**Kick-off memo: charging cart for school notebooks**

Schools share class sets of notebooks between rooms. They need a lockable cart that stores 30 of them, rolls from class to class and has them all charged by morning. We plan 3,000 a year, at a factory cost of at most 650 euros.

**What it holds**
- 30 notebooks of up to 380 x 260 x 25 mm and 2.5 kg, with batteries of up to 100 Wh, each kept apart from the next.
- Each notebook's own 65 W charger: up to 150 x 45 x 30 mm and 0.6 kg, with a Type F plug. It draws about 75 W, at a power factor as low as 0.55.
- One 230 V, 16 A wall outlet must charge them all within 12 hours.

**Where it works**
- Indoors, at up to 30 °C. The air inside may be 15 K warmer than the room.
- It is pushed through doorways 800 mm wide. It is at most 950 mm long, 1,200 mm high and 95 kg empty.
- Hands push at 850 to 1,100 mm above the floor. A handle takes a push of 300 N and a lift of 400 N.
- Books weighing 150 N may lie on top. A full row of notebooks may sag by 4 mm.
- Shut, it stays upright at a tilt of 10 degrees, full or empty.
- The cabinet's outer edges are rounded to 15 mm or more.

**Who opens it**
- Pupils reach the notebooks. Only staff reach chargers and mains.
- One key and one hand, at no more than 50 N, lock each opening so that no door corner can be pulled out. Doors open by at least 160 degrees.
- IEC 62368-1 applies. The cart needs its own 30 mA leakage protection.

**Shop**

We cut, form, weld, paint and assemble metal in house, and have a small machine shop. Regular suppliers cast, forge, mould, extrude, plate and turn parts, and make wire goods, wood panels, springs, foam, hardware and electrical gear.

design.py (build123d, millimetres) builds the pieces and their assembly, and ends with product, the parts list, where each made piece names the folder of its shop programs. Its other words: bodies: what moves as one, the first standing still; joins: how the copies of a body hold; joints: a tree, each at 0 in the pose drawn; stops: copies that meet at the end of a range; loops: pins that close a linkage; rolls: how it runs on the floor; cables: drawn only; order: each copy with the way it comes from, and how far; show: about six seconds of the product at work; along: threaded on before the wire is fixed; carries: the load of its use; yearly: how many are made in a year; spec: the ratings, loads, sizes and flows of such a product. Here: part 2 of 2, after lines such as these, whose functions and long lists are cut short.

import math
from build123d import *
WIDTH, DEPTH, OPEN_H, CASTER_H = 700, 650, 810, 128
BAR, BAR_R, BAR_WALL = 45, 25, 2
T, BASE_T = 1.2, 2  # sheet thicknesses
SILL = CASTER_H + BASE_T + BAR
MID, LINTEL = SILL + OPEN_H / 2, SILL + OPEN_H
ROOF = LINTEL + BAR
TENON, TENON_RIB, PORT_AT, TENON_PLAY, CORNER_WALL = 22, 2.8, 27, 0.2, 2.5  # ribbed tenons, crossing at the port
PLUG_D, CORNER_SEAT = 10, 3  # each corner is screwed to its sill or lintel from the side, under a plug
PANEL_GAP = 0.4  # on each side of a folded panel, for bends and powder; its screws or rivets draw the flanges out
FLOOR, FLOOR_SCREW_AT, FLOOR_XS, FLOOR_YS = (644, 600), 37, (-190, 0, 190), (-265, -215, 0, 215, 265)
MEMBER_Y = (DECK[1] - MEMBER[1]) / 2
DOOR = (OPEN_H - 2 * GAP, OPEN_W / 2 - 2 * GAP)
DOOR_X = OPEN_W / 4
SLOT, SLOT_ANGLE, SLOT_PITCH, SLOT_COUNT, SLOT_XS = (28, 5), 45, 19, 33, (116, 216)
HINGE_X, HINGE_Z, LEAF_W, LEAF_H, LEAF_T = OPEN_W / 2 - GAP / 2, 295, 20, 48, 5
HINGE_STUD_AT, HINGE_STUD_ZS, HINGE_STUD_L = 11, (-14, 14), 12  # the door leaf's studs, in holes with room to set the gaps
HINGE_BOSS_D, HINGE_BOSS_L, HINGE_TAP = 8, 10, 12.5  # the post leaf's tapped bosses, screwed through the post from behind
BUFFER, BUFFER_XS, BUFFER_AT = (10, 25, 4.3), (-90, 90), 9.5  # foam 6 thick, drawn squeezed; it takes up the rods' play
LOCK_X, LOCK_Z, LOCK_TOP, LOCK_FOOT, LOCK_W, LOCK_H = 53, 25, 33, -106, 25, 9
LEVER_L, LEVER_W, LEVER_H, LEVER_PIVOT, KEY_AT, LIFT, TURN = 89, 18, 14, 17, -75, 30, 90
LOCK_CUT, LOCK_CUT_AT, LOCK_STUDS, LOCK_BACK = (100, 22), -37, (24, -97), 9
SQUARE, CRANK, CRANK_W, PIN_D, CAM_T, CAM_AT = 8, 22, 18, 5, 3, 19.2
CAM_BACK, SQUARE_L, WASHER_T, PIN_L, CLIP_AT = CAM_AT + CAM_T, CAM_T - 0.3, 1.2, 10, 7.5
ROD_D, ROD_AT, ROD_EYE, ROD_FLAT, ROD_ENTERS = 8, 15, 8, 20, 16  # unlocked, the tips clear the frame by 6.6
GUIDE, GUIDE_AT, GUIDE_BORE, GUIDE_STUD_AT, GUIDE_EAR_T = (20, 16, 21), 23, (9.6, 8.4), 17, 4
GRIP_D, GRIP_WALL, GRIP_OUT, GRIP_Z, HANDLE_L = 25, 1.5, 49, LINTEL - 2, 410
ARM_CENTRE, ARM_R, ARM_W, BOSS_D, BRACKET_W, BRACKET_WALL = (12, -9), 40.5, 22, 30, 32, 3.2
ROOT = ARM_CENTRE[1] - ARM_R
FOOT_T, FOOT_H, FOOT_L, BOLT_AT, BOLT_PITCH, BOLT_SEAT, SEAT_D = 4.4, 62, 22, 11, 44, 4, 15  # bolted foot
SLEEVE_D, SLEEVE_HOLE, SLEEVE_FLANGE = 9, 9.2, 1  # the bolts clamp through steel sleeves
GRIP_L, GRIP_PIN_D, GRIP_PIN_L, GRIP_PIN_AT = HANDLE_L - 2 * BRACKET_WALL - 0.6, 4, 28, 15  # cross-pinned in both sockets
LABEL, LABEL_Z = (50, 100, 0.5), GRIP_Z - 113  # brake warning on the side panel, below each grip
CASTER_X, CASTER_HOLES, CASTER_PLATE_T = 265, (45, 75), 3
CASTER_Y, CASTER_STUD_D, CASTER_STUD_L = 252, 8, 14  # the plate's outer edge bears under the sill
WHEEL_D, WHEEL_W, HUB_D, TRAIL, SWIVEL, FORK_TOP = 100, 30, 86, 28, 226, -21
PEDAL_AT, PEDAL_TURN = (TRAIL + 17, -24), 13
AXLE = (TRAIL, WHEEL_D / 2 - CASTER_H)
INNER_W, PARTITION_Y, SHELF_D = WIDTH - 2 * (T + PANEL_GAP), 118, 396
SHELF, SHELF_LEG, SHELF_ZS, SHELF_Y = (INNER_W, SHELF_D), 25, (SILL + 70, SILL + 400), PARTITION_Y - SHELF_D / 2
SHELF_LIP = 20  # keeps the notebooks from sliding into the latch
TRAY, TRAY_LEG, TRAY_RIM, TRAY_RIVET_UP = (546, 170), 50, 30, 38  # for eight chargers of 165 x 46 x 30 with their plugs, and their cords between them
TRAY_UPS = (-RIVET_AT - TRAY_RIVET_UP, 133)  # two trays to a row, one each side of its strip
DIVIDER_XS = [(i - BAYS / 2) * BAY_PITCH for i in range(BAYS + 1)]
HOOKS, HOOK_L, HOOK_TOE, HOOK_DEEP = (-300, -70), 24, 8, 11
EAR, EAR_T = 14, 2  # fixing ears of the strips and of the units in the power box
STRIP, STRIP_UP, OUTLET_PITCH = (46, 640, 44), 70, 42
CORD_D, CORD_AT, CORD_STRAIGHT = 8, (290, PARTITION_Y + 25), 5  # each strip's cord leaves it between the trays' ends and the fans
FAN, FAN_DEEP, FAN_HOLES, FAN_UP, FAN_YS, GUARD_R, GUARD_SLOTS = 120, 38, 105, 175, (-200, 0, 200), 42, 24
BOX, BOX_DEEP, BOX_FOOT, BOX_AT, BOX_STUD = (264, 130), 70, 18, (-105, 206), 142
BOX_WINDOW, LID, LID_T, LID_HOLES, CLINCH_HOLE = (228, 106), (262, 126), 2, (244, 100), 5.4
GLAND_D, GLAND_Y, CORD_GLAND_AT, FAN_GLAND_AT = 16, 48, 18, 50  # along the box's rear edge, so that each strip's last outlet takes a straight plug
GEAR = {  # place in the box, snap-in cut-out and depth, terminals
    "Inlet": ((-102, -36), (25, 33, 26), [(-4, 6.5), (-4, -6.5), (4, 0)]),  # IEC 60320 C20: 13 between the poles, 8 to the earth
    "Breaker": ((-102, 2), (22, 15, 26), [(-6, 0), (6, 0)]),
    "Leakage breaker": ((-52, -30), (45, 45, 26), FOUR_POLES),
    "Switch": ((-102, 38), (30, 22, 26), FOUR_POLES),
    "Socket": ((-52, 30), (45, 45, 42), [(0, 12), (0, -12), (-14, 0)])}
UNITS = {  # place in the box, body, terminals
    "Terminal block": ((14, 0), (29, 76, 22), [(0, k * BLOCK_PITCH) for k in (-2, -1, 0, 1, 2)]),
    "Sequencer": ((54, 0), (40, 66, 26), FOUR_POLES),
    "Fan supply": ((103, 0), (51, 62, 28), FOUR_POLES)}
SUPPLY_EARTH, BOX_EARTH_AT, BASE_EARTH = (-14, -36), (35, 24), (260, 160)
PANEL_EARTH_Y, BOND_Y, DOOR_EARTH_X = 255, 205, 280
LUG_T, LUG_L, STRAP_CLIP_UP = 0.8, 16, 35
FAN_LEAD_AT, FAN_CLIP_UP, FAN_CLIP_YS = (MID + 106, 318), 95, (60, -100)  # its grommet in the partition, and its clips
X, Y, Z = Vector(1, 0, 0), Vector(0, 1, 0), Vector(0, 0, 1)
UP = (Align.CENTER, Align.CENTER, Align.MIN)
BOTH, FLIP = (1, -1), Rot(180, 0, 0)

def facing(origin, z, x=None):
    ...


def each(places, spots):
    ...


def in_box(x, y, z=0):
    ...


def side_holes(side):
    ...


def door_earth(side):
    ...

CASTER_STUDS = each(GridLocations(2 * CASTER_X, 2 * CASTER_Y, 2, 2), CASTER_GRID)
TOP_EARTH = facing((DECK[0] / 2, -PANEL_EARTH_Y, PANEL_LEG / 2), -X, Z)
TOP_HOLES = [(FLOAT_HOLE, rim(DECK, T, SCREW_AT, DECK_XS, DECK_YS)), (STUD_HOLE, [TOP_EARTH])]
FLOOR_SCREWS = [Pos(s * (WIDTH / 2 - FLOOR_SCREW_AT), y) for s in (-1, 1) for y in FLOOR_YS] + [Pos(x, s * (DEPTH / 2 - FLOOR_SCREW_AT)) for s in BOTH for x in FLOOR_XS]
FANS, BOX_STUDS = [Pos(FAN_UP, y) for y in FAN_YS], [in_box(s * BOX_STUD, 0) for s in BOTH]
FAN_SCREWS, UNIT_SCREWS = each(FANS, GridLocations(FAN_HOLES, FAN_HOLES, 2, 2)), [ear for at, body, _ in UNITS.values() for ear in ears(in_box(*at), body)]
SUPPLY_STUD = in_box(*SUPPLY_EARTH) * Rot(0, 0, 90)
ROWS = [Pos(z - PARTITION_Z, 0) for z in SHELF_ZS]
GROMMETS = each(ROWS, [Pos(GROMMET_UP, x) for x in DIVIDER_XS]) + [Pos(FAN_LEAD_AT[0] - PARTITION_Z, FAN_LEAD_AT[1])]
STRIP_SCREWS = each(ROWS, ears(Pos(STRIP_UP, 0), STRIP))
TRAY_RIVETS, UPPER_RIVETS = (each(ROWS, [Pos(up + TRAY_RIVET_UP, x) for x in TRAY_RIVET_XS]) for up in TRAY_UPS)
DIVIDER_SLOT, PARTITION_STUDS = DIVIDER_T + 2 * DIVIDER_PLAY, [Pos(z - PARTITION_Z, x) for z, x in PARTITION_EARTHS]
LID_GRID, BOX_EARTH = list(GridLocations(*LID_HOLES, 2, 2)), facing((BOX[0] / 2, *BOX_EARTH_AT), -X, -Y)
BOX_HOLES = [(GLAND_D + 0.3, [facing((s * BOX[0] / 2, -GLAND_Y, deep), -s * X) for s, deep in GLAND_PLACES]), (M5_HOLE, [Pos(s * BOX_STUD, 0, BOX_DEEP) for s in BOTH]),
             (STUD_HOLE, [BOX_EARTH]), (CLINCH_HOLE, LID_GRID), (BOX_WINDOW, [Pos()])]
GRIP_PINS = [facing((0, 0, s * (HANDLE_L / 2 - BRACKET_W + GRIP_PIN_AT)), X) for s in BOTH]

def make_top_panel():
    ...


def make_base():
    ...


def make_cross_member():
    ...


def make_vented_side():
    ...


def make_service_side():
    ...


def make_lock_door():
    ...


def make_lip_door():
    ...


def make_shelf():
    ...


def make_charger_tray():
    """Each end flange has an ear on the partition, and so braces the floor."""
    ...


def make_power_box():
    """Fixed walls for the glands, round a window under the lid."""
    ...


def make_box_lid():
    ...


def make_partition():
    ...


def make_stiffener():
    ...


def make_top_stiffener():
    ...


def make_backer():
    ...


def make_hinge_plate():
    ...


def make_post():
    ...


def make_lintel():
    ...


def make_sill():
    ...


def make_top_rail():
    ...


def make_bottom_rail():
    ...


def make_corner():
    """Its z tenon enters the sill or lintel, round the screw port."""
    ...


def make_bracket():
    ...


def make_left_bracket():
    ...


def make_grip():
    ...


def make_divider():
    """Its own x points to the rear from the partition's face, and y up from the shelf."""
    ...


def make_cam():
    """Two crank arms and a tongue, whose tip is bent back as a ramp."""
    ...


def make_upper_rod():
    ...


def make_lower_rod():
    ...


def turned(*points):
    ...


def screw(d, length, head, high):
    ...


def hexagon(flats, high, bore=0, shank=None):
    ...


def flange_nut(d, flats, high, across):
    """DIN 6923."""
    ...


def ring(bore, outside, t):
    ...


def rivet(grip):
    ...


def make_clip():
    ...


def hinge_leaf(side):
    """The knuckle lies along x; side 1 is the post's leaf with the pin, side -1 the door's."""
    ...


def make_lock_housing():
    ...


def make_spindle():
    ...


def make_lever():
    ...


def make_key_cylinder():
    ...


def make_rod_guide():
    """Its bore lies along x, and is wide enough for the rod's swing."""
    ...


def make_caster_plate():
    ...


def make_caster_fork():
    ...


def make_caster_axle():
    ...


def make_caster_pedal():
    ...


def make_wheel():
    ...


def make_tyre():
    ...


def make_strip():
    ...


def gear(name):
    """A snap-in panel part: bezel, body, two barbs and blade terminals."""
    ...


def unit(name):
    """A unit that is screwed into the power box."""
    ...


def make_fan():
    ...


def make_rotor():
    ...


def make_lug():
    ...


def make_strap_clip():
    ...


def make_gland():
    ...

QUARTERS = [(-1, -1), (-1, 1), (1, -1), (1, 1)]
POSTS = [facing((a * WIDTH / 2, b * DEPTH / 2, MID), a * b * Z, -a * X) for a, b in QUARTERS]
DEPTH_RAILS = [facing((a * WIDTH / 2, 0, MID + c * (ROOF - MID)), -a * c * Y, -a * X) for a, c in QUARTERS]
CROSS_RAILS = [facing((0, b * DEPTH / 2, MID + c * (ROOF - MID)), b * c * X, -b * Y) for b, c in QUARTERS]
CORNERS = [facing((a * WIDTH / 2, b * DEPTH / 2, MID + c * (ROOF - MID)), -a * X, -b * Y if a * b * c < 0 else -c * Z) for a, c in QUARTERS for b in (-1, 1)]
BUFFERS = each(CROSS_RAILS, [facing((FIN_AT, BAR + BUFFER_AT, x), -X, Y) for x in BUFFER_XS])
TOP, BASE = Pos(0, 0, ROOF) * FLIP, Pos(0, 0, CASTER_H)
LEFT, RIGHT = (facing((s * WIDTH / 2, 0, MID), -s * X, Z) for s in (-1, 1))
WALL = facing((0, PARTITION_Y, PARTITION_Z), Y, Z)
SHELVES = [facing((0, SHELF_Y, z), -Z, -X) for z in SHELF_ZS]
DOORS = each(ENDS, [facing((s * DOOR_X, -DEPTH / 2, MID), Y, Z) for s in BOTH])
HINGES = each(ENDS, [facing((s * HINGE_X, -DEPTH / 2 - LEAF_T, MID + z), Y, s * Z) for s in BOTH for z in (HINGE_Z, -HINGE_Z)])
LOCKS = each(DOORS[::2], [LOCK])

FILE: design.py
CASTERS = [Pos(a * CASTER_X, b * CASTER_Y, CASTER_H) for a, b in QUARTERS]
FORKS = each(CASTERS, [Rot(0, 0, SWIVEL)])
WHEELS = each(FORKS, [facing((AXLE[0], 0, AXLE[1]), Y)])
HANDLES = [facing((s * WIDTH / 2, 0, GRIP_Z), -s * Y, s * X) for s in (-1, 1)]

BRACKET_BOLTS = [facing((BOLT_SEAT, ROOT + s * BOLT_PITCH / 2, -BOLT_AT), X) for s in BOTH]
COVER = RIGHT * in_box(0, 0, T + BOX_DEEP) * FLIP
GUIDES = each(DOORS[::2], [Pos(s * (DOOR[0] / 2 - GUIDE_AT), LOCK_X - DOOR_X, T) for s in BOTH])
DOOR_NAMES = ["Lock door-1", "Lip door-1", "Lock door-2", "Lip door-2"]
EARTH_STUDS = {  # a stud for each end of an earth wire
    "Vented side-1": each([LEFT], side_holes(-1)[3][1]), "Service side-1": each([RIGHT], side_holes(1)[3][1] + [SUPPLY_STUD]), "Power box-1": [COVER * BOX_EARTH],
    **{name: [door * door_earth(s)] for name, door, s in zip(DOOR_NAMES, DOORS, BOTH * 2)},
    "Partition-1": each([WALL], PARTITION_STUDS), "Top panel-1": [TOP * TOP_EARTH], "Base-1": [BASE * Pos(*BASE_EARTH)]}
EARTHED, EARTHS = zip(*[(panel, at) for panel, studs in EARTH_STUDS.items() for at in studs])
EARTH_SEATS = [at * Pos(0, 0, BASE_T if panel == "Base-1" else T) for panel, at in zip(EARTHED, EARTHS)]
CLIPS = [door * Pos(STRAP_CLIP_UP - DOOR[0] / 2, s * (DOOR_EARTH_X - LUG_L - DOOR_X), T) for door, s in zip(DOORS, BOTH * 2)]
CLIPS += [RIGHT * Pos(FAN_CLIP_UP, y, T) * Rot(0, 0, 90) for y in FAN_CLIP_YS]
# Fasteners face away from their work
TOP_SCREWS, BASE_SCREWS = each([TOP], TOP_HOLES[0][1]), each(each([BASE], FLOOR_SCREWS), [FLIP])
SIDE_SCREWS = each([LEFT, RIGHT], side_holes(1)[0][1])
CORNER_SCREWS, PLUGS = (each(CORNERS, [Pos(PORT_AT, PORT_AT, z) * FLIP]) for z in (BAR - CORNER_SEAT, 0))
SIDE_RIVETS = [side * spot * FLIP for side, s in ((LEFT, -1), (RIGHT, 1)) for spot in side_holes(s)[1][1]]
HANDLE_HOLES = each([LEFT, RIGHT], side_holes(1)[2][1])
SLEEVES, HANDLE_NUTS = each(HANDLE_HOLES, [FLIP * Pos(0, 0, BOLT_SEAT)]), each(HANDLE_HOLES, [Pos(0, 0, 2 * T)])
HANDLE_BOLTS = each(SLEEVES, [Pos(0, 0, SLEEVE_FLANGE)])
CASTER_NUTS = each(each([BASE], CASTER_STUDS), [FLIP * Pos(0, 0, CASTER_PLATE_T)])
DOOR_NUTS = each(HINGES, [Pos(z, -HINGE_STUD_AT, LEAF_T + T + BASE_T) for z in HINGE_STUD_ZS])
HINGE_SCREWS = each(HINGES, [Pos(z, HINGE_STUD_AT, LEAF_T + BAR) for z in HINGE_STUD_ZS])
CRANKS = each(LOCKS, [Pos(CRANK, 0), Rot(0, 0, 180) * Pos(CRANK, 0)])
GLANDS = each([COVER], BOX_HOLES[0][1])

if __name__ == "__main__":
    post, sill, lintel, bottom_rail, top_rail, corner = make_post(), make_sill(), make_lintel(), make_bottom_rail(), make_top_rail(), make_corner()
    member, stiffener, backer, shelf, charger_tray = make_cross_member(), make_stiffener(), make_backer(), make_shelf(), make_charger_tray()
    lock_door, lip_door, divider = make_lock_door(), make_lip_door(), make_divider()
    bracket, left_bracket, grip = make_bracket(), make_left_bracket(), make_grip()
    cam, upper_rod, lower_rod, clip = make_cam(), make_upper_rod(), make_lower_rod(), make_clip()
    post_leaf, door_leaf, housing, spindle, lever, cylinder = hinge_leaf(1), hinge_leaf(-1), make_lock_housing(), make_spindle(), make_lever(), make_key_cylinder()

    plate, fork, axle, pedal, wheel, tyre = make_caster_plate(), make_caster_fork(), make_caster_axle(), make_caster_pedal(), make_wheel(), make_tyre()
    strip, fan, rotor, gland, gland_nut = make_strip(), make_fan(), make_rotor(), make_gland(), hexagon(22, 5, GLAND_D)
    tapping, long_tapping, m4, fan_m4 = screw(4.2, 9.5, 8, 3.5), screw(4.2, 13, 8, 3.5), screw(4, 10, 7.6, 2.2), screw(4, 45, 7.6, 2.2)
    m5, m6, hinge_m5, lid_m4 = screw(5, 12, 9.5, 3.7), screw(6, 16, 10.5, 3.3), screw(5, BAR, 9.5, 2.8), screw(4, 8, 7.6, 2.2)
    side_rivet, rivet2, rivet3 = rivet(2 * T + PANEL_GAP), rivet(2 * T), rivet(3 * T)
    nut4, nut5, nut6, flanged5, flanged8 = hexagon(7, 5, 4), hexagon(8, 6.2, 5), hexagon(10, 7, 6), flange_nut(5, 8, 5, 11.8), flange_nut(8, 13, 8, 17.9)

    stud, caster_stud, buffer = Cylinder(2.5, 12, align=UP), Cylinder(CASTER_STUD_D / 2, CASTER_STUD_L, align=UP), Box(*BUFFER, align=UP)
    brake_label = Box(*LABEL, align=UP)
    weld_stud = turned((0, 0), (3.2, 0), (3.2, 0.8), (2.5, 0.8), (2.5, 12), (0, 12))
    clinch = turned((2, -0.9), (CLINCH_HOLE / 2, -0.9), (CLINCH_HOLE / 2, 0), (3.95, 0), (3.95, 2), (2, 2))
    hinge_plate, rod_guide, grip_pin = make_hinge_plate(), make_rod_guide(), ring(2.4, GRIP_PIN_D, GRIP_PIN_L)
    sleeve = turned((3.2, -BOLT_SEAT), (SLEEVE_D / 2, -BOLT_SEAT), (SLEEVE_D / 2, 0), (7, 0), (7, SLEEVE_FLANGE), (3.2, SLEEVE_FLANGE))
    plug = turned((0, -6), (4, -6), *[(r, z + up) for z in (-4.5, -2) for r, up in ((PLUG_D / 2, 0), (PLUG_D / 2, 0.7), (4, 0.7))], (4, 0), (6, 0), (5, 0.8), (0, 0.8))
    washer, toothed, ring_lug, strap_clip = ring(5.3, 15, WASHER_T), ring(5.3, 10, LUG_T), make_lug(), make_strap_clip()
    pin = turned((0, -PIN_L), (2.5, -PIN_L), (2.5, -CLIP_AT), (2, -CLIP_AT), (2, 0.75 - CLIP_AT), (2.5, 0.75 - CLIP_AT), (2.5, 0), (4, 0), (4, 1.6), (0, 1.6))
    grommet = turned((10.5, -1.5), (14.5, -1.5), (14.5, 0), (12.4, 0), (12.4, T), (13, T), (12, 7), (10.5, 7))
    assembly = Compound(children=[
        *[at * post for at in POSTS],  # Post
        *[at * sill for at in CROSS_RAILS[::2]],  # Sill
        *[at * lintel for at in CROSS_RAILS[1::2]],  # Lintel
        *[at * bottom_rail for at in DEPTH_RAILS[::2]],  # Bottom rail
        *[at * top_rail for at in DEPTH_RAILS[1::2]],  # Top rail
        *[at * corner for at in CORNERS],  # Corner
        *[at * long_tapping for at in CORNER_SCREWS],  # Corner screw
        *[at * plug for at in PLUGS],  # Corner plug
        *[at * buffer for at in BUFFERS],  # Buffer
        TOP * make_top_panel(),  # Top panel-1
        TOP * Pos(0, -SHELF_Y, T) * make_top_stiffener(),  # Top stiffener-1
        BASE * make_base(),  # Base-1
        *[BASE * Pos(0, s * MEMBER_Y, BASE_T) * member for s in (-1, 1)],  # Cross member
        LEFT * make_vented_side(),  # Vented side-1
        RIGHT * make_service_side(),  # Service side-1
        *[at * Pos(GRIP_Z + ROOT - MID, 0, T) * Rot(0, 0, 90) * backer for at in (LEFT, RIGHT)],  # Backer
        *[at * tapping for at in TOP_SCREWS],  # Top screw
        *[at * long_tapping for at in BASE_SCREWS],  # Base screw
        *[at * tapping for at in SIDE_SCREWS],  # Side screw
        *[at * Pos(0, 0, HANDLE_L / 2 - BRACKET_W) * bracket for at in HANDLES],  # Bracket
        *[at * Pos(0, 0, BRACKET_W - HANDLE_L / 2) * left_bracket for at in HANDLES],  # Left bracket
        *[at * Pos(GRIP_OUT, 0) * grip for at in HANDLES],  # Grip
        *[at * Pos(GRIP_OUT - GRIP_PIN_L / 2, 0) * spot * grip_pin for at in HANDLES for spot in GRIP_PINS],  # Grip pin
        *[at * sleeve for at in SLEEVES],  # Handle sleeve
        *[at * m6 for at in HANDLE_BOLTS],  # Handle bolt
        *[at * nut6 for at in HANDLE_NUTS],  # Handle nut
        *[at * Pos(LABEL_Z - MID, 0) * FLIP * brake_label for at in (LEFT, RIGHT)],  # Brake label
        *[at * plate for at in CASTERS],  # Caster plate
        *[at * fork for at in FORKS],  # Caster fork
        *[at * pedal for at in FORKS],  # Caster pedal
        *[at * axle for at in WHEELS],  # Caster axle
        *[at * wheel for at in WHEELS],  # Wheel
        *[at * tyre for at in WHEELS],  # Tyre
        *[BASE * at * Pos(0, 0, BASE_T) * FLIP * caster_stud for at in CASTER_STUDS],  # Caster stud
        *[at * flanged8 for at in CASTER_NUTS],  # Caster nut
        WALL * make_partition(),  # Partition-1
        *[at * shelf for at in SHELVES],  # Shelf
        *[Pos(0, PARTITION_Y + T + TRAY[1] / 2, z + up) * charger_tray for up in TRAY_UPS for z in SHELF_ZS],  # Charger tray
        *[facing((x, PARTITION_Y, z), X, Y) * divider for z in SHELF_ZS for x in DIVIDER_XS],  # Divider
        *[WALL * at * grommet for at in GROMMETS],  # Grommet
        *[at * side_rivet for at in SIDE_RIVETS],  # Side rivet
        *[WALL * at * Pos(0, 0, 2 * T) * rivet3 for at in TRAY_RIVETS],  # Tray rivet
        *[WALL * at * FLIP * rivet2 for at in UPPER_RIVETS],  # Upper tray rivet
        *[at * lock_door for at in DOORS[::2]],  # Lock door
        *[at * lip_door for at in DOORS[1::2]],  # Lip door
        *[at * Pos(0, s * (sum(SLOT_XS) / 2 - DOOR_X), T) * stiffener for at, s in zip(DOORS, BOTH * 2)],  # Stiffener
        *[at * Pos(0, 0, T) * stiffener for at in SHELVES],  # Stiffener
        *[at * Pos(0, -HINGE_STUD_AT, LEAF_T + T) * hinge_plate for at in HINGES],  # Hinge plate
        *[at * post_leaf for at in HINGES],  # Post leaf
        *[at * door_leaf for at in HINGES],  # Door leaf
        *[at * hinge_m5 for at in HINGE_SCREWS],  # Hinge screw
        *[at * flanged5 for at in DOOR_NUTS],  # Door nut
        *[at * housing for at in LOCKS],  # Lock housing
        *[at * spindle for at in LOCKS],  # Spindle
        *[at * lever for at in LOCKS],  # Lever
        *[at * Pos(KEY_AT, 0, -LEVER_H) * cylinder for at in LOCKS],  # Key cylinder
        *[at * Pos(x, 0, T) * nut5 for at in LOCKS for x in LOCK_STUDS],  # Lock nut
        *[at * Pos(0, 0, CAM_AT) * cam for at in LOCKS],  # Cam
        *[at * Pos(0, 0, CAM_BACK) * washer for at in LOCKS],  # Cam washer
        *[at * Pos(0, 0, CAM_BACK + WASHER_T) * toothed for at in LOCKS],  # Cam lock washer
        *[at * Pos(0, 0, CAM_BACK + WASHER_T + LUG_T) * m5 for at in LOCKS],  # Cam screw
        *[at * Pos(0, 0, ROD_AT) * upper_rod for at in CRANKS[::2]],  # Upper rod
        *[at * Pos(0, 0, ROD_AT) * lower_rod for at in CRANKS[1::2]],  # Lower rod
        *[at * rod_guide for at in GUIDES],  # Rod guide
        *[at * Pos(0, GUIDE_STUD_AT) * weld_stud for at in GUIDES],  # Guide stud
        *[at * Pos(0, GUIDE_STUD_AT, GUIDE_EAR_T) * flanged5 for at in GUIDES],  # Guide nut
        *[at * Pos(0, 0, CAM_BACK) * pin for at in CRANKS],  # Crank pin
        *[at * Pos(0, 0, CAM_BACK - CLIP_AT) * Rot(0, 0, 90) * clip for at in CRANKS],  # Clip
        *[WALL * at * Pos(STRIP_UP, 0, T) * strip for at in ROWS],  # Socket strip
        *[WALL * at * FLIP * m4 for at in STRIP_SCREWS],  # Strip screw
        *[WALL * at * Pos(0, 0, T + EAR_T) * nut4 for at in STRIP_SCREWS],  # Strip nut
        *[RIGHT * at * Pos(0, 0, T) * fan for at in FANS],  # Fan
        *[RIGHT * at * Pos(0, 0, T) * rotor for at in FANS],  # Fan rotor
        *[RIGHT * at * FLIP * fan_m4 for at in FAN_SCREWS],  # Fan screw
        *[RIGHT * at * Pos(0, 0, T + FAN_DEEP) * nut4 for at in FAN_SCREWS],  # Fan nut
        *[RIGHT * at * FLIP * m4 for at in UNIT_SCREWS],  # Service screw
        *[RIGHT * at * Pos(0, 0, T + EAR_T) * nut4 for at in UNIT_SCREWS],  # Service nut
        RIGHT * in_box(*GEAR["Inlet"][0]) * gear("Inlet"),  # Inlet-1
        RIGHT * in_box(*GEAR["Breaker"][0]) * gear("Breaker"),  # Breaker-1
        RIGHT * in_box(*GEAR["Leakage breaker"][0]) * gear("Leakage breaker"),  # Leakage breaker-1
        RIGHT * in_box(*GEAR["Switch"][0]) * gear("Switch"),  # Switch-1
        RIGHT * in_box(*GEAR["Socket"][0]) * gear("Socket"),  # Socket-1
        RIGHT * in_box(*UNITS["Terminal block"][0], T) * unit("Terminal block"),  # Terminal block-1
        RIGHT * in_box(*UNITS["Sequencer"][0], T) * unit("Sequencer"),  # Sequencer-1
        RIGHT * in_box(*UNITS["Fan supply"][0], T) * unit("Fan supply"),  # Fan supply-1
        COVER * make_power_box(),  # Power box-1
        COVER * FLIP * make_box_lid(),  # Box lid-1
        *[COVER * at * Pos(0, 0, T) * clinch for at in LID_GRID],  # Lid nut
        *[COVER * at * FLIP * Pos(0, 0, LID_T) * lid_m4 for at in LID_GRID],  # Lid screw
        *[at * FLIP * gland for at in GLANDS],  # Gland
        *[at * Pos(0, 0, T) * gland_nut for at in GLANDS],  # Gland nut
        *[RIGHT * at * stud for at in BOX_STUDS],  # Box stud
        *[RIGHT * at * Pos(0, 0, 2 * T) * nut5 for at in BOX_STUDS],  # Box nut
        *[at * stud for at in EARTHS],  # Earth stud
        *[at * toothed for at in EARTH_SEATS],  # Earth washer
        *[at * Pos(0, 0, LUG_T) * ring_lug for at in EARTH_SEATS],  # Earth lug
        *[at * Pos(0, 0, 2 * LUG_T) * nut5 for at in EARTH_SEATS],  # Earth nut
        *[at * strap_clip for at in CLIPS],  # Cable clip
    ])


def of(name, count, nth=0):
    """The nth set of so many copies."""
    return [f"{name}-{nth * count + i + 1}" for i in range(count)]


def one(nth, *names):
    return [f"{name}-{nth + 1}" for name in names]


def put(copies, way, travel):
    return {"put": copies, "from": way, "travel": travel}


def aside(name, steps, way, travel):
    return [{"group": name, "steps": steps}, put(["@" + name], way, travel)]


def driven(name, places, count=None, nth=0, travel=12, then=()):
    """Fasteners go in along their axes, all that point one way in one step."""
    ways, count = {}, count or len(places)
    for copy, place in zip(of(name, count, nth), places[nth * count:]):
        ways.setdefault(tuple(round(v) for v in place.z_axis.direction), []).append(copy)
    return [{"put": copies, "path": [Vector(way) * travel, *then]} for way, copies in ways.items()]


def earthing(panel):
    """The panel's earth studs and terminals, all that point one way in one step."""
    ways = {}
    for n in earths(panel):
        ways.setdefault(tuple(round(v) for v in EARTHS[n].z_axis.direction), []).append(n + 1)
    return [put([f"{name}-{n}" for n in points], Vector(way) * (-1 if name == "Earth stud" else 1), 15) for way, points in ways.items() for name in EARTH_PARTS]


def earths(panel):
    return [n for n, name in enumerate(EARTHED) if name == panel]


def side_frame(n, panel):
    out, corners = X * (2 * n - 1), of("Corner", 4, n)
    low, high = ([{"put": [rail]}, put([front], -Y, 30), put([rear], Y, 30)] for rail, front, rear in zip(one(n, "Bottom rail", "Top rail"), corners[::2], corners[1::2]))
    handle = [{"put": one(n, "Grip")}, put(one(n, "Bracket"), -Y * out.X, 40), put(one(n, "Left bracket"), Y * out.X, 40), put(of("Grip pin", 2, n), out, 35),
              *driven("Handle sleeve", SLEEVES, 4, n)]
    side = [{"put": [panel]}, put(one(n, "Backer"), -out, 30), *earthing(panel),
            *aside(f"handle {n + 1}", handle, out, 30), *driven("Handle bolt", HANDLE_BOLTS, 4, n, 20), *driven("Handle nut", HANDLE_NUTS, 4, n),
            put(one(n, "Brake label"), out, 15)]
    return [*low, put(of("Post", 2, n), Z, 30), *aside(f"top rail {n + 1}", high, Z, 30), *aside(f"side {n + 1}", side, out, 100),
            *driven("Side screw", SIDE_SCREWS, len(SIDE_SCREWS) // 2, n)]


def fasten_side(n):
    """A side frame is screwed to the sills, the lintels and the base."""
    return [*driven("Corner screw", CORNER_SCREWS, 4, n, 60), *driven("Corner plug", PLUGS, 4, n), *driven("Base screw", BASE_SCREWS, len(FLOOR_YS), n, 13, [X * (2 * n - 1) * 80])]


def guide(n, k):
    """The middle of the upper (0) or lower (1) rod's guide."""
    return (GUIDES[2 * n + k] * Pos(0, 0, ROD_AT - T)).position


def fit_latch(n):
    inward, across, lean = LOCKS[n].z_axis.direction, LOCKS[n].y_axis.direction, 3.3
    rods = [{"put": one(n, name), "turn": {"at": guide(n, k), "axis": -inward * s, "angle": lean}, "path": [(across * math.tan(math.radians(lean)) - Z * s) * 52, inward * 35]}
            for k, (name, s) in enumerate((("Upper rod", 1), ("Lower rod", -1)))]
    return [put(one(n, "Lock housing", "Spindle", "Lever", "Key cylinder"), -inward, 40), put(of("Lock nut", 2, n), inward, 30),
            *[put(of(name, 2, n), inward, 30) for name in GUIDE_PARTS[1:]], *rods, *[put(one(n, name), inward, 35) for name in CAM_PARTS],
            put(of("Crank pin", 2, n), inward, 35), *[{"put": one(2 * n + k, "Clip"), "path": [across * 15 * s, inward * 35]} for k, s in enumerate((-1, 1))]]


def hang(n):
    """A door is fitted out on the bench, and hung unlocked; its hinge screws go in while it stands open."""
    out, middle, locks = -DOORS[n].z_axis.direction, -HINGES[2 * n].y_axis.direction, n % 2 == 0
    welded = one(n, "Stiffener") + of("Hinge plate", 2, n) + of("Guide stud", 2 * locks, n // 2)
    steps = [{"put": [DOOR_NAMES[n]]}, put(welded, -out, 40), *earthing(DOOR_NAMES[n]), put(one(n, "Cable clip"), -out, 40)]
    steps += [put(one(2 * n + k, "Post leaf", "Door leaf"), out, 20) for k in (0, 1)] + driven("Door nut", DOOR_NUTS, 4, n)
    return [*aside(DOOR_BODIES[n], steps + (fit_latch(n // 2) if locks else []), out, 60), *driven("Hinge screw", HINGE_SCREWS, 4, n, 48, [] if locks else [middle * 400, out * 150])]


def hinge(name, on, place, axis, limits=None, **more):
    return {"name": name, "type": "hinge", "on": on, "moves": name, "at": place.position, "axis": axis, **({"range": limits} if limits else {}), **more}


def cable(colour, d, *points, ends_on=()):
    ways = [(points[min(i + 1, len(points) - 1)] - points[max(i - 1, 0)]).normalized() for i in range(len(points))]
    bodies = ["frame"] * (len(points) - len(ends_on)) + list(ends_on)
    return {"d": d, "finish": colour + " plastic", "through": [list(spot) for spot in zip(bodies, points, ways)]}


def core(colour, a, b, deep):
    """A wire that arches between two terminals in the power box."""
    top = WIDTH / 2 - deep
    return cable(colour, 2.8, a, Vector(top, a.Y, a.Z), Vector(top, b.Y, b.Z), b)

def cord(sheath, lead, out):
    """A strip's cord: straight out of its gland, round a half circle of over five diameters' radius, and straight into the strip."""
    end = lead + out * CORD_STRAIGHT
    bow = TangentArc(Vector(sheath[0].X, sheath[0].Y, end.Z), end, tangent=out)
    spots = [*[(at, out) for at in sheath], *[(bow @ (k / 4), bow % (k / 4)) for k in range(5)], (lead, -out)]
    return {"d": CORD_D, "finish": "black plastic", "through": [["frame", *spot] for spot in spots]}


def pole(name, k):
    at, body, poles = (GEAR | UNITS)[name]
    return (RIGHT * in_box(*at, body[2] + T * (name in UNITS) + 7 * (name != "Terminal block")) * Pos(*poles[k])).position


def lug(panel, k=0):
    return (EARTH_SEATS[earths(panel)[k]] * Pos(LUG_L, 0, 3)).position


def clipped(n, *xs):
    return [(CLIPS[n] * Pos(x, 0, 4.5)).position for x in xs]


EARTH_PARTS, CAM_PARTS = ("Earth stud", "Earth washer", "Earth lug", "Earth nut"), ("Cam", "Cam washer", "Cam lock washer", "Cam screw")
GUIDE_PARTS = ("Guide stud", "Rod guide", "Guide nut")

DOOR_BODIES = ["front right door", "front left door", "rear right door", "rear left door"]
bodies, joints, loops, stops = {"frame": []}, [], [], []
for n, body in enumerate(DOOR_BODIES):
    end = body.split()[0]
    unlocked = {end + " lever": LIFT, end + " cam": TURN}
    bodies[body] = [DOOR_NAMES[n], *one(n, "Stiffener"), *of("Hinge plate", 2, n), *of("Door leaf", 2, n), *of("Door nut", 4, n),
                    *one(earths(DOOR_NAMES[n])[0], *EARTH_PARTS), *one(n, "Cable clip")]
    joints.append(hinge(body, "frame", HINGES[2 * n], Z * (1 - n % 2 * 2), [0, 180], holds_by="hand", after=unlocked | ({DOOR_BODIES[n - 1]: 110} if n % 2 else {})))
    stops.append({"joint": body, "at": 180, "between": one(2 * n, "Door leaf", "Post leaf")})
for n, (end, lock) in enumerate(zip(("front", "rear"), LOCKS)):
    door, out = DOOR_BODIES[2 * n], -lock.z_axis.direction
    bodies[door] += one(n, "Lock housing") + of("Lock nut", 2, n) + one(2 * n, *GUIDE_PARTS) + one(2 * n + 1, *GUIDE_PARTS)
    bodies[end + " cam"] = one(n, "Spindle", *CAM_PARTS) + of("Crank pin", 2, n) + of("Clip", 2, n)
    bodies[end + " lever"] = one(n, "Lever", "Key cylinder")
    # Shut, the lever's recess blocks the cam and the unit's catch holds the lever; lugs inside the unit end both ranges
    joints.append(hinge(end + " cam", door, lock, out, [0, TURN], after={end + " lever": LIFT}, holds_by=one(n, "Spindle", "Lock housing")))
    joints.append(hinge(end + " lever", end + " cam", lock * Pos(0, 0, -LEVER_PIVOT), -lock.y_axis.direction, [0, LIFT], holds_by=one(n, "Lever", "Lock housing")))
    for k, name in enumerate(("Upper rod", "Lower rod")):
        body = f"{end} {name.lower()}"
        bodies[body] = one(n, name)
        joints.append(hinge(body, end + " cam", CRANKS[2 * n + k] * Pos(0, 0, ROD_AT), out))
        loops.append({"between": [body, door], "type": "slot", "at": guide(n, k), "axis": out, "along": Z})
for n, fork_at in enumerate(FORKS):
    swivel, wheel_body, brake = (f"{name} {n + 1}" for name in ("swivel", "wheel", "brake"))
    bodies |= {swivel: one(n, "Caster fork", "Caster axle"), wheel_body: one(n, "Wheel", "Tyre"), brake: one(n, "Caster pedal")}
    joints += [hinge(swivel, "frame", fork_at, Z), hinge(wheel_body, swivel, WHEELS[n], fork_at.y_axis.direction),
               hinge(brake, swivel, fork_at * Pos(PEDAL_AT[0], 0, PEDAL_AT[1]), fork_at.y_axis.direction, [0, PEDAL_TURN], holds_by=one(n, "Caster pedal", "Caster fork"))]
    stops.append({"joint": brake, "at": PEDAL_TURN, "between": one(n, "Caster pedal", "Tyre")})  # the pedal goes over centre onto a sprung shoe, drawn as one
for n, at in enumerate(FANS):
    bodies[f"fan {n + 1}"] = one(n, "Fan rotor")
    joints.append(hinge(f"fan {n + 1}", "frame", RIGHT * at, X))

# Wiring: inlet, breaker, leakage breaker, two-pole switch, terminal block; from there socket, fan supply and sequencer in parallel
# The sequencer feeds one strip at a time: fifteen chargers draw 1125 W, or 9 A at a power factor of 0.55. Only 24 V reaches the notebooks' side
# Every outer panel and door, the partition and the box have earth wires, one to a stud; profiles, shelves and trays are bonded at masked screw and rivet seats
# The loose mains lead, the keys and the users' chargers are left out
CORES = ("brown", "blue", "green")  # live, neutral, earth
POLES = [pole("Terminal block", k) for k in range(5)]  # the same, then the lives of the two rows
FAN_LEADS = [(RIGHT * at * Pos(-FAN / 2, 0, 25)).position for at in FANS]
STRIP_LEADS = [Vector(*CORD_AT, z + STRIP_UP - s * STRIP[0] / 2) for z, s in zip(SHELF_ZS, BOTH)]
THROUGH = [[(at * Pos(0, 0, z)).position for z in (8, 0, -25, -40)] for at in GLANDS]
FAN_GROMMET = (WALL * GROMMETS[-1]).position
GLAND_ENDS = [[(CORES[0], POLES[3 + row]), *zip(CORES[1:], POLES[1:3])] for row in (0, 1)] + [[("red", pole("Fan supply", 2)), ("black", pole("Fan supply", 3))]]
SIDES = ("Vented side-1", "Service side-1")
cables = [core("brown", pole("Inlet", 0), pole("Breaker", 0), 42), core("brown", pole("Breaker", 1), pole("Leakage breaker", 0), 46),
          core("blue", pole("Inlet", 1), pole("Leakage breaker", 1), 42),
          *[core(CORES[k], pole("Leakage breaker", k + 2), pole("Switch", k), 50 + 4 * k) for k in (0, 1)],
          *[core(CORES[k], pole("Switch", k + 2), POLES[k], 58 + 4 * k) for k in (0, 1)],
          *[core(CORES[k], POLES[k], pole(name, k), deep) for k in (0, 1) for name, deep in (("Sequencer", 44), ("Fan supply", 52))],
          *[core("brown", pole("Sequencer", 2 + row), POLES[3 + row], 48) for row in (0, 1)],
          *[core(colour, at, pole("Socket", k), 60) for k, (colour, at) in enumerate(zip(CORES, POLES))],
          core("green", pole("Inlet", 2), POLES[2], 40), core("green", POLES[2], lug(SIDES[1], 3), 32), core("green", POLES[2], lug("Power box-1"), 56),
          *[cable(colour, 2.8, at, Vector(WIDTH / 2 - 64, at.Y, at.Z), 2 * sheath[0] - sheath[1], sheath[0]) for sheath, ends in zip(THROUGH, GLAND_ENDS) for colour, at in ends],
          # The strips' cords and the fans' daisy-chain cord carry these cores in one black sheath
          *[cord(sheath, lead, -s * Z) for sheath, lead, s in zip(THROUGH, STRIP_LEADS, BOTH)],
          cable("black", 4, *THROUGH[2], FAN_LEADS[2] - Z * 20, FAN_LEADS[2]),
          cable("black", 4, FAN_LEADS[2], FAN_LEADS[2] - Z * 16 - Y * 25, FAN_GROMMET + Y * 14, FAN_GROMMET - Y * 14, *clipped(4, 12, -12), FAN_LEADS[1] - Z * 15, FAN_LEADS[1]),
          cable("black", 4, FAN_LEADS[1], FAN_LEADS[1] - Z * 15 - Y * 20, *clipped(5, 12, -12), FAN_LEADS[0] - Z * 15, FAN_LEADS[0]),
          *[cable("green", 3, lug(side, 2), lug(side, 2) + Vector(15 - 30 * k, 0, 25), lug("Partition-1", k) + Y * 30, lug("Partition-1", k)) for k, side in enumerate(SIDES)],
          cable("green", 3, lug("Partition-1", 2), lug("Partition-1", 2) + Y * 40 + Z * 5, lug("Top panel-1") - X * 15 - Z * 20, lug("Top panel-1")),
          cable("green", 3, lug("Partition-1", 3), lug("Partition-1", 3) + Y * 20 + Z * 8, lug("Base-1") + Z * 25 + X * 10, lug("Base-1")),
          *[cable("green", 3, at, *[Vector(math.copysign(x, at.X), math.copysign(y, at.Y), SILL + z) for x, y, z in ((298, 272, 25), (292, 290, 65), (285, 292, 120))],
                  (CLIPS[n] * Pos(60, 0, 12)).position, *clipped(n, 12, -8), lug(DOOR_NAMES[n]), ends_on=[DOOR_BODIES[n]] * 4)
            for n, at in enumerate((lug(SIDES[1], 0), lug(SIDES[0], 0), lug(SIDES[0], 1), lug(SIDES[1], 1)))]]  # door straps, with a loop for the full swing

CASTER_PARTS = ("Caster plate", "Caster fork", "Caster pedal", "Caster axle", "Wheel", "Tyre")
CHASSIS = [{"put": ["Base-1"]}, put(of("Caster stud", 16), Z, 20), put(of("Cross member", 2), Z, 50), *earthing("Base-1"),
           *[put(one(n, *CASTER_PARTS), -Z, 30) for n in range(4)], {"put": of("Caster nut", 16)[::4], "path": [Z * -9.2, FORKS[0].y_axis.direction * 120]},  # over the fork's tail
           *[put(of("Caster nut", 16)[k::4], -Z, 110) for k in (1, 2, 3)]]
WALL_STEPS = [{"put": ["Partition-1"]}, *earthing("Partition-1"), put(of("Grommet", len(GROMMETS)), -Y, 15),
              put(of("Socket strip", 2), Y, 50), put(of("Strip screw", 4), -Y, 12), put(of("Strip nut", 4), Y, 12)]
SERVICE = [put(of("Box stud", 2), X, 15), put(of("Cable clip", len(CLIPS))[4:], -X, 15), *[put(one(0, name), X, 55) for name in GEAR], put(one(0, *UNITS), -X, 40),
           put(of("Service screw", len(UNIT_SCREWS)), X, 12), put(of("Service nut", len(UNIT_SCREWS)), -X, 12),
           *[put(one(n, "Fan", "Fan rotor"), -X, 50) for n in range(3)], put(of("Fan screw", 12), X, 50), put(of("Fan nut", 12), -X, 12),
           *aside("power box", [{"put": ["Power box-1"]}, put(of("Lid nut", 4), X, 6), *earthing("Power box-1"),
                                *driven("Gland", each(GLANDS, [FLIP])), *driven("Gland nut", GLANDS)], -X, 70), put(of("Box nut", 2), -X, 15)]
LEFT_RIVETS = of("Side rivet", len(SIDE_RIVETS) // 2)
LIGHT, DARK = "#d6d6d6 paint", "#68696d paint"
HINGE_UNIT, LOCK_UNIT = "cabinet hinge 40 x 48, 180 degrees, two M5 studs and two M5 bosses", "swing handle lock 140 x 25, push button, key, 90 degrees, 8 square spindle"
CASTER_UNIT, FAN_UNIT = "swivel caster 100 x 30 with brake, 100 kg", "fan 120 x 38, 24 V 4 W, with finger guard"
MADE = {("aluminium 6063-T6", LIGHT): ["Post", "Sill", "Lintel", "Bottom rail", "Top rail"], ("ABS", "#d6d6d6 plastic"): ["Corner"],
        ("steel DC01", DARK): ["Top panel", "Base", "Cross member", "Vented side", "Service side", "Backer", "Lock door", "Lip door", "Stiffener", "Top stiffener", "Hinge plate"],
        ("steel DC01", "black paint"): ["Partition", "Shelf", "Charger tray", "Power box"],
        ("PA6-GF30", "#55565a plastic"): ["Bracket", "Left bracket"], ("mild steel S235", "#55565a paint"): ["Grip"], ("PC", "#303032 plastic"): ["Divider"], ("PC V0", "black plastic"): ["Box lid"],
        ("mild steel S235", "zinc steel"): ["Cam"], ("cold-heading steel C10C", "zinc steel"): ["Upper rod", "Lower rod"]}
STANDARD = {"TAPPING 4.2x9.5": ["Top screw", "Side screw"], "TAPPING 4.2x13": ["Base screw", "Corner screw"], "ISO7380 M4x10": ["Strip screw", "Service screw"],
            "ISO7380 M4x8": ["Lid screw"], "ISO7380 M4x45": ["Fan screw"], "ISO7045 M5x12": ["Cam screw"], "ISO7380 M5x45": ["Hinge screw"], "ISO7380 M6x16": ["Handle bolt"],
            "ISO10511 M4": ["Strip nut", "Service nut", "Fan nut"], "ISO7040 M5": ["Lock nut", "Box nut", "Earth nut"], "ISO7040 M6": ["Handle nut"],
            "CLINCH M4": ["Lid nut"], "STUD M5x12": ["Box stud", "Earth stud"], "STUD M8x14": ["Caster stud"], "DIN6799 4": ["Clip"], "GLAND M16": ["Gland"],
            "RIVET 4x2.8": ["Side rivet"], "RIVET 4x3.6": ["Tray rivet"], "RIVET 4x2.4": ["Upper tray rivet"]}  # steel blind rivets 4 x 8, set from one side, drawn as solid ones


def bought(name, finish, material, grams, threads=()):
    """threads: male or not, diameter, pitch, x, y, and z from and to."""
    return {"bought": name, "finish": finish, "material": material, "grams": grams,
            "threads": [{"male": male, "d": d, "pitch": pitch, "from": [x, y, a], "to": [x, y, b]} for male, d, pitch, x, y, a, b in threads]}


product = {
    "name": "Charging cart for 30 notebooks",
    "yearly": 3000,
    "pieces": {
        **{name: {"folder": name.lower().replace(" ", "_"), "material": material, "finish": finish} for (material, finish), names in MADE.items() for name in names},
        **{name: {"bought": size} for size, names in STANDARD.items() for name in names},
        "Post leaf": bought(HINGE_UNIT, "#5a5a5c paint", "zinc", 35, [(False, 5, 0.8, z, HINGE_STUD_AT, LEAF_T + HINGE_BOSS_L, LEAF_T + HINGE_BOSS_L - HINGE_TAP) for z in HINGE_STUD_ZS]),
        "Door leaf": bought(HINGE_UNIT, "#5a5a5c paint", "zinc", 35, [(True, 5, 0.8, z, -HINGE_STUD_AT, LEAF_T, LEAF_T + HINGE_STUD_L) for z in HINGE_STUD_ZS]),
        **{name: bought("serrated flange nut DIN 6923 M5", "zinc steel", "steel", 2, [(False, 5, 0.8, 0, 0, 0, 5)]) for name in ("Door nut", "Guide nut")},
        "Caster nut": bought("serrated flange nut DIN 6923 M8", "zinc steel", "steel", 7, [(False, 8, 1.25, 0, 0, 0, 8)]),
        "Guide stud": bought("weld stud ISO 13918 M5 x 12", "steel", "steel", 2, [(True, 5, 0.8, 0, 0, 1.5, 12)]),
        "Rod guide": bought("rod guide for 8 mm round lock rods", "black plastic", "PA6-GF30", 8),
        "Grip pin": bought("slotted spring pin ISO 8752 4 x 28", "blackened steel", "spring steel", 2),
        "Lock housing": bought(LOCK_UNIT, "chrome", "zinc", 170, [(True, 5, 0.8, x, 0, 0, LOCK_BACK) for x in LOCK_STUDS]),
        "Spindle": bought(LOCK_UNIT, "chrome", "zinc", 55, [(False, 5, 0.8, 0, 0, CAM_AT + SQUARE_L, CAM_AT - 12)]),
        "Lever": bought(LOCK_UNIT, "chrome", "zinc", 90),
        "Key cylinder": bought(LOCK_UNIT, "grey paint", "brass", 8),
        "Cam washer": bought("large washer ISO 7093 M5", "zinc steel", "steel", 1.5),
        "Crank pin": bought("grooved clevis pin 5 x 10", "zinc steel", "steel", 2),
        "Caster plate": bought(CASTER_UNIT, "zinc steel", "steel", 220),
        "Caster fork": bought(CASTER_UNIT, "#505052 paint", "steel", 260),
        "Caster pedal": bought(CASTER_UNIT, "#808082 paint", "steel", 60),
        "Caster axle": bought(CASTER_UNIT, "zinc steel", "steel", 30),
        "Wheel": bought(CASTER_UNIT, "#acc2d0 plastic", "PP", 110),
        "Tyre": bought(CASTER_UNIT, "#8c8c8e rubber", "TPE", 65),
        "Buffer": bought("self-adhesive EPDM foam pad 25 x 10 x 6", "black rubber", "foam", 0.3),
        "Brake label": bought("self-adhesive label 100 x 50, 'Release all brakes before pushing'", "#f2c200 plastic", "PC", 3),
        "Corner plug": bought("ribbed hole plug 10", "#d6d6d6 plastic", "LDPE", 0.4),
        "Handle sleeve": bought("flanged compression limiter M6, 9 x 4", "zinc steel", "steel", 2),
        **{name: bought("toothed lock washer DIN 6797 M5", "zinc steel", "steel", 0.4) for name in ("Earth washer", "Cam lock washer")},
        "Earth lug": bought("ring terminal M5", "zinc steel", "copper", 1),
        "Cable clip": bought("self-adhesive cable clamp for 3 to 4 mm", "black plastic", "PA6", 1),
        "Grommet": bought("snap bushing 25", "black plastic", "PA6", 2),
        "Gland nut": bought("gland lock nut M16 x 1.5", "grey plastic", "PA6", 2, [(False, GLAND_D, 1.5, 0, 0, 0, 5)]),
        "Socket strip": bought("socket strip, 15 Type F outlets, 230 V 16 A", "black plastic", "PC V0", 900),
        "Fan": bought(FAN_UNIT, "black plastic", "PBT-GF30 V0", 220),
        "Fan rotor": bought(FAN_UNIT, "black plastic", "PBT-GF30 V0", 90),
        "Inlet": bought("mains inlet IEC 60320 C20, 250 V 16 A, snap-in", "black plastic", "PA6-GF30 V0", 18),
        "Breaker": bought("resettable fuse (thermal circuit breaker) 250 V 16 A, snap-in", "black plastic", "PA6-GF30 V0", 12),
        "Leakage breaker": bought("two-pole residual-current breaker 30 mA, 250 V 16 A, snap-in module 45 x 45", "grey plastic", "PC V0", 70),
        "Sequencer": bought("two-channel charge sequencer 230 V 16 A, one relay at a time, with inrush limiter and thermal fuse", "grey plastic", "PC V0", 110),
        "Fan supply": bought("enclosed power supply 230 V to 24 V 15 W, double insulated, fused", "grey plastic", "PC V0", 120),
        "Switch": bought("two-pole rocker switch 250 V 16 A, snap-in", "red plastic", "PA6-GF30 V0", 14),
        "Socket": bought("Type F panel socket 250 V 16 A, snap-in", "black plastic", "PC V0", 40),
        "Terminal block": bought("five-pole spring terminal block, six ways a pole, 250 V 24 A", "grey plastic", "PA6-GF30 V0", 45)},
    "bodies": bodies,
    "joins": [
        *[[plug, corner, "press"] for plug, corner in zip(of("Corner plug", 8), of("Corner", 8))],
        *[[pin, f"Grip-{i // 2 + 1}", "press"] for i, pin in enumerate(of("Grip pin", 4))],
        # Spot and stud welds; they and the clinched studs go in before the panels are coated
        *[[copy, panel, "weld"] for copy, panel in zip(of("Stiffener", 6), DOOR_NAMES + of("Shelf", 2))],
        *[[copy, DOOR_NAMES[i // 2], "weld"] for i, copy in enumerate(of("Hinge plate", 8))],
        ["Backer-1", "Vented side-1", "weld"], ["Backer-2", "Service side-1", "weld"], ["Top stiffener-1", "Top panel-1", "weld"],
        *[[copy, "Base-1", "weld"] for copy in of("Cross member", 2)],
        *[[copy, f"Lock door-{i // 2 + 1}", "weld"] for i, copy in enumerate(of("Guide stud", 4))],
        # Self-clinching studs and nuts, drawn without their flush heads and ribs
        *[[copy, panel, "press"] for copy, panel in zip(of("Earth stud", len(EARTHED)), EARTHED)],
        *[[copy, panel, "press"] for name, count, panel in (("Box stud", 2, "Service side-1"), ("Caster stud", 16, "Base-1"), ("Lid nut", 4, "Power box-1")) for copy in of(name, count)],
        *[[copy, panel, "glue"] for copy, panel in zip(of("Cable clip", len(CLIPS)), DOOR_NAMES + ["Service side-1"] * len(FAN_CLIP_YS))],
        *[[copy, f"{'Lintel' if i & 2 else 'Sill'}-{i // 4 + 1}", "glue"] for i, copy in enumerate(of("Buffer", 8))],
        *[[copy, panel, "glue"] for copy, panel in zip(of("Brake label", 2), SIDES)],
        *[[copy, "Partition-1", "snap"] for copy in of("Divider", 32) + of("Grommet", len(GROMMETS))],
        *[[f"{name}-1", "Service side-1", "snap"] for name in GEAR]],
    "joints": joints, "loops": loops, "stops": stops, "cables": cables,
    "rolls": {"along": -FORKS[0].x_axis.direction, "wheels": [[f"wheel {n}", f"Tyre-{n}"] for n in (1, 2, 3, 4)]},
    "order": [
        # The cabinet is built upright on its wheels, and each piece of the interior is riveted as it goes in
        *CHASSIS, *aside("left side", side_frame(0, SIDES[0]), -X, 60), put(of("Sill", 2) + of("Lintel", 2), X, 30), *fasten_side(0),
        put(of("Base screw", len(BASE_SCREWS))[2 * len(FLOOR_YS):], -Z, 12), *aside("partition", WALL_STEPS, X, 700), put(LEFT_RIVETS[6:], -X, 12),
        *[step for n in (0, 1) for step in (*aside(f"shelf {n + 1}", [{"put": one(n, "Shelf")}, put(one(4 + n, "Stiffener"), -Z, 40)], X, 700), put(LEFT_RIVETS[3 * n:3 * n + 3], -X, 12))],
        *[step for n in (0, 1) for step in (put(one(n, "Charger tray"), Y, 220), put(of("Tray rivet", 4, n), Y, 12))],
        # The upper trays are riveted from the front: the heads cover the partition's wide holes, and the blind ends form on the trays' close ones
        *[step for n in (0, 1) for step in (put(one(2 + n, "Charger tray"), Y, 220), put(of("Upper tray rivet", 4, n), -Y, 12))],
        *aside("right side", side_frame(1, SIDES[1]) + SERVICE, X, 90), *fasten_side(1), *driven("Side rivet", SIDE_RIVETS, len(LEFT_RIVETS), 1),
        # The strips' cords are led through the glands to the terminal block, between the trays; then the lid goes on
        {"put": ["Box lid-1"], "path": [-X, Y * 200]}, {"put": of("Lid screw", 4), "path": [X * -12, Y * 200]},
        *aside("top", [{"put": ["Top panel-1"]}, put(["Top stiffener-1"], -Z, 40), *earthing("Top panel-1")], Z, 50),
        *[step for n, at in enumerate(TOP_SCREWS) for step in driven("Top screw", TOP_SCREWS, 1, n, 20, [Z * -50, Y * math.copysign(400, at.position.Y - PARTITION_Y)])],
        {"put": of("Divider", 32), "path": [Y * -(HOOK_TOE + 0.5), Z * (HOOK_DEEP + SHELF_LIP), Y * -460]}, put(of("Buffer", 4), -Y, 40), put(of("Buffer", 4, 1), Y, 40),
        *hang(1), *hang(0), *hang(3), *hang(2)],
    "show": [{"move": {"roll": 200}, "seconds": 1}, {"move": {"brake 1": PEDAL_TURN, "brake 3": PEDAL_TURN}, "seconds": 0.4},
             {"move": {"front lever": LIFT}, "seconds": 0.5}, {"move": {"front cam": TURN}, "seconds": 0.7},
             {"move": {"front right door": 125}, "seconds": 1.2}, {"move": {"front left door": 125}, "seconds": 1.2},
             {"move": {f"fan {n}": 1080 for n in (1, 2, 3)}, "seconds": 1.5, "steady": True}],
    "carries": [{"on": [copy], "newtons": newtons} for name, count, newtons in (("Shelf", 2, 370), ("Charger tray", 4, 55), ("Top panel", 1, 150)) for copy in of(name, count)],
    "spec": {"size": [WIDTH + 2 * GRIP_OUT + BOSS_D, None, ROOF], "volts": 230, "watts": 3680,  # the 16 A rating; one row of chargers draws about 1125 W
             "loads": [{"on": "Grip-1", "newtons": 300, "way": X}, {"on": "Grip-2", "newtons": 400, "way": Z}]},
}
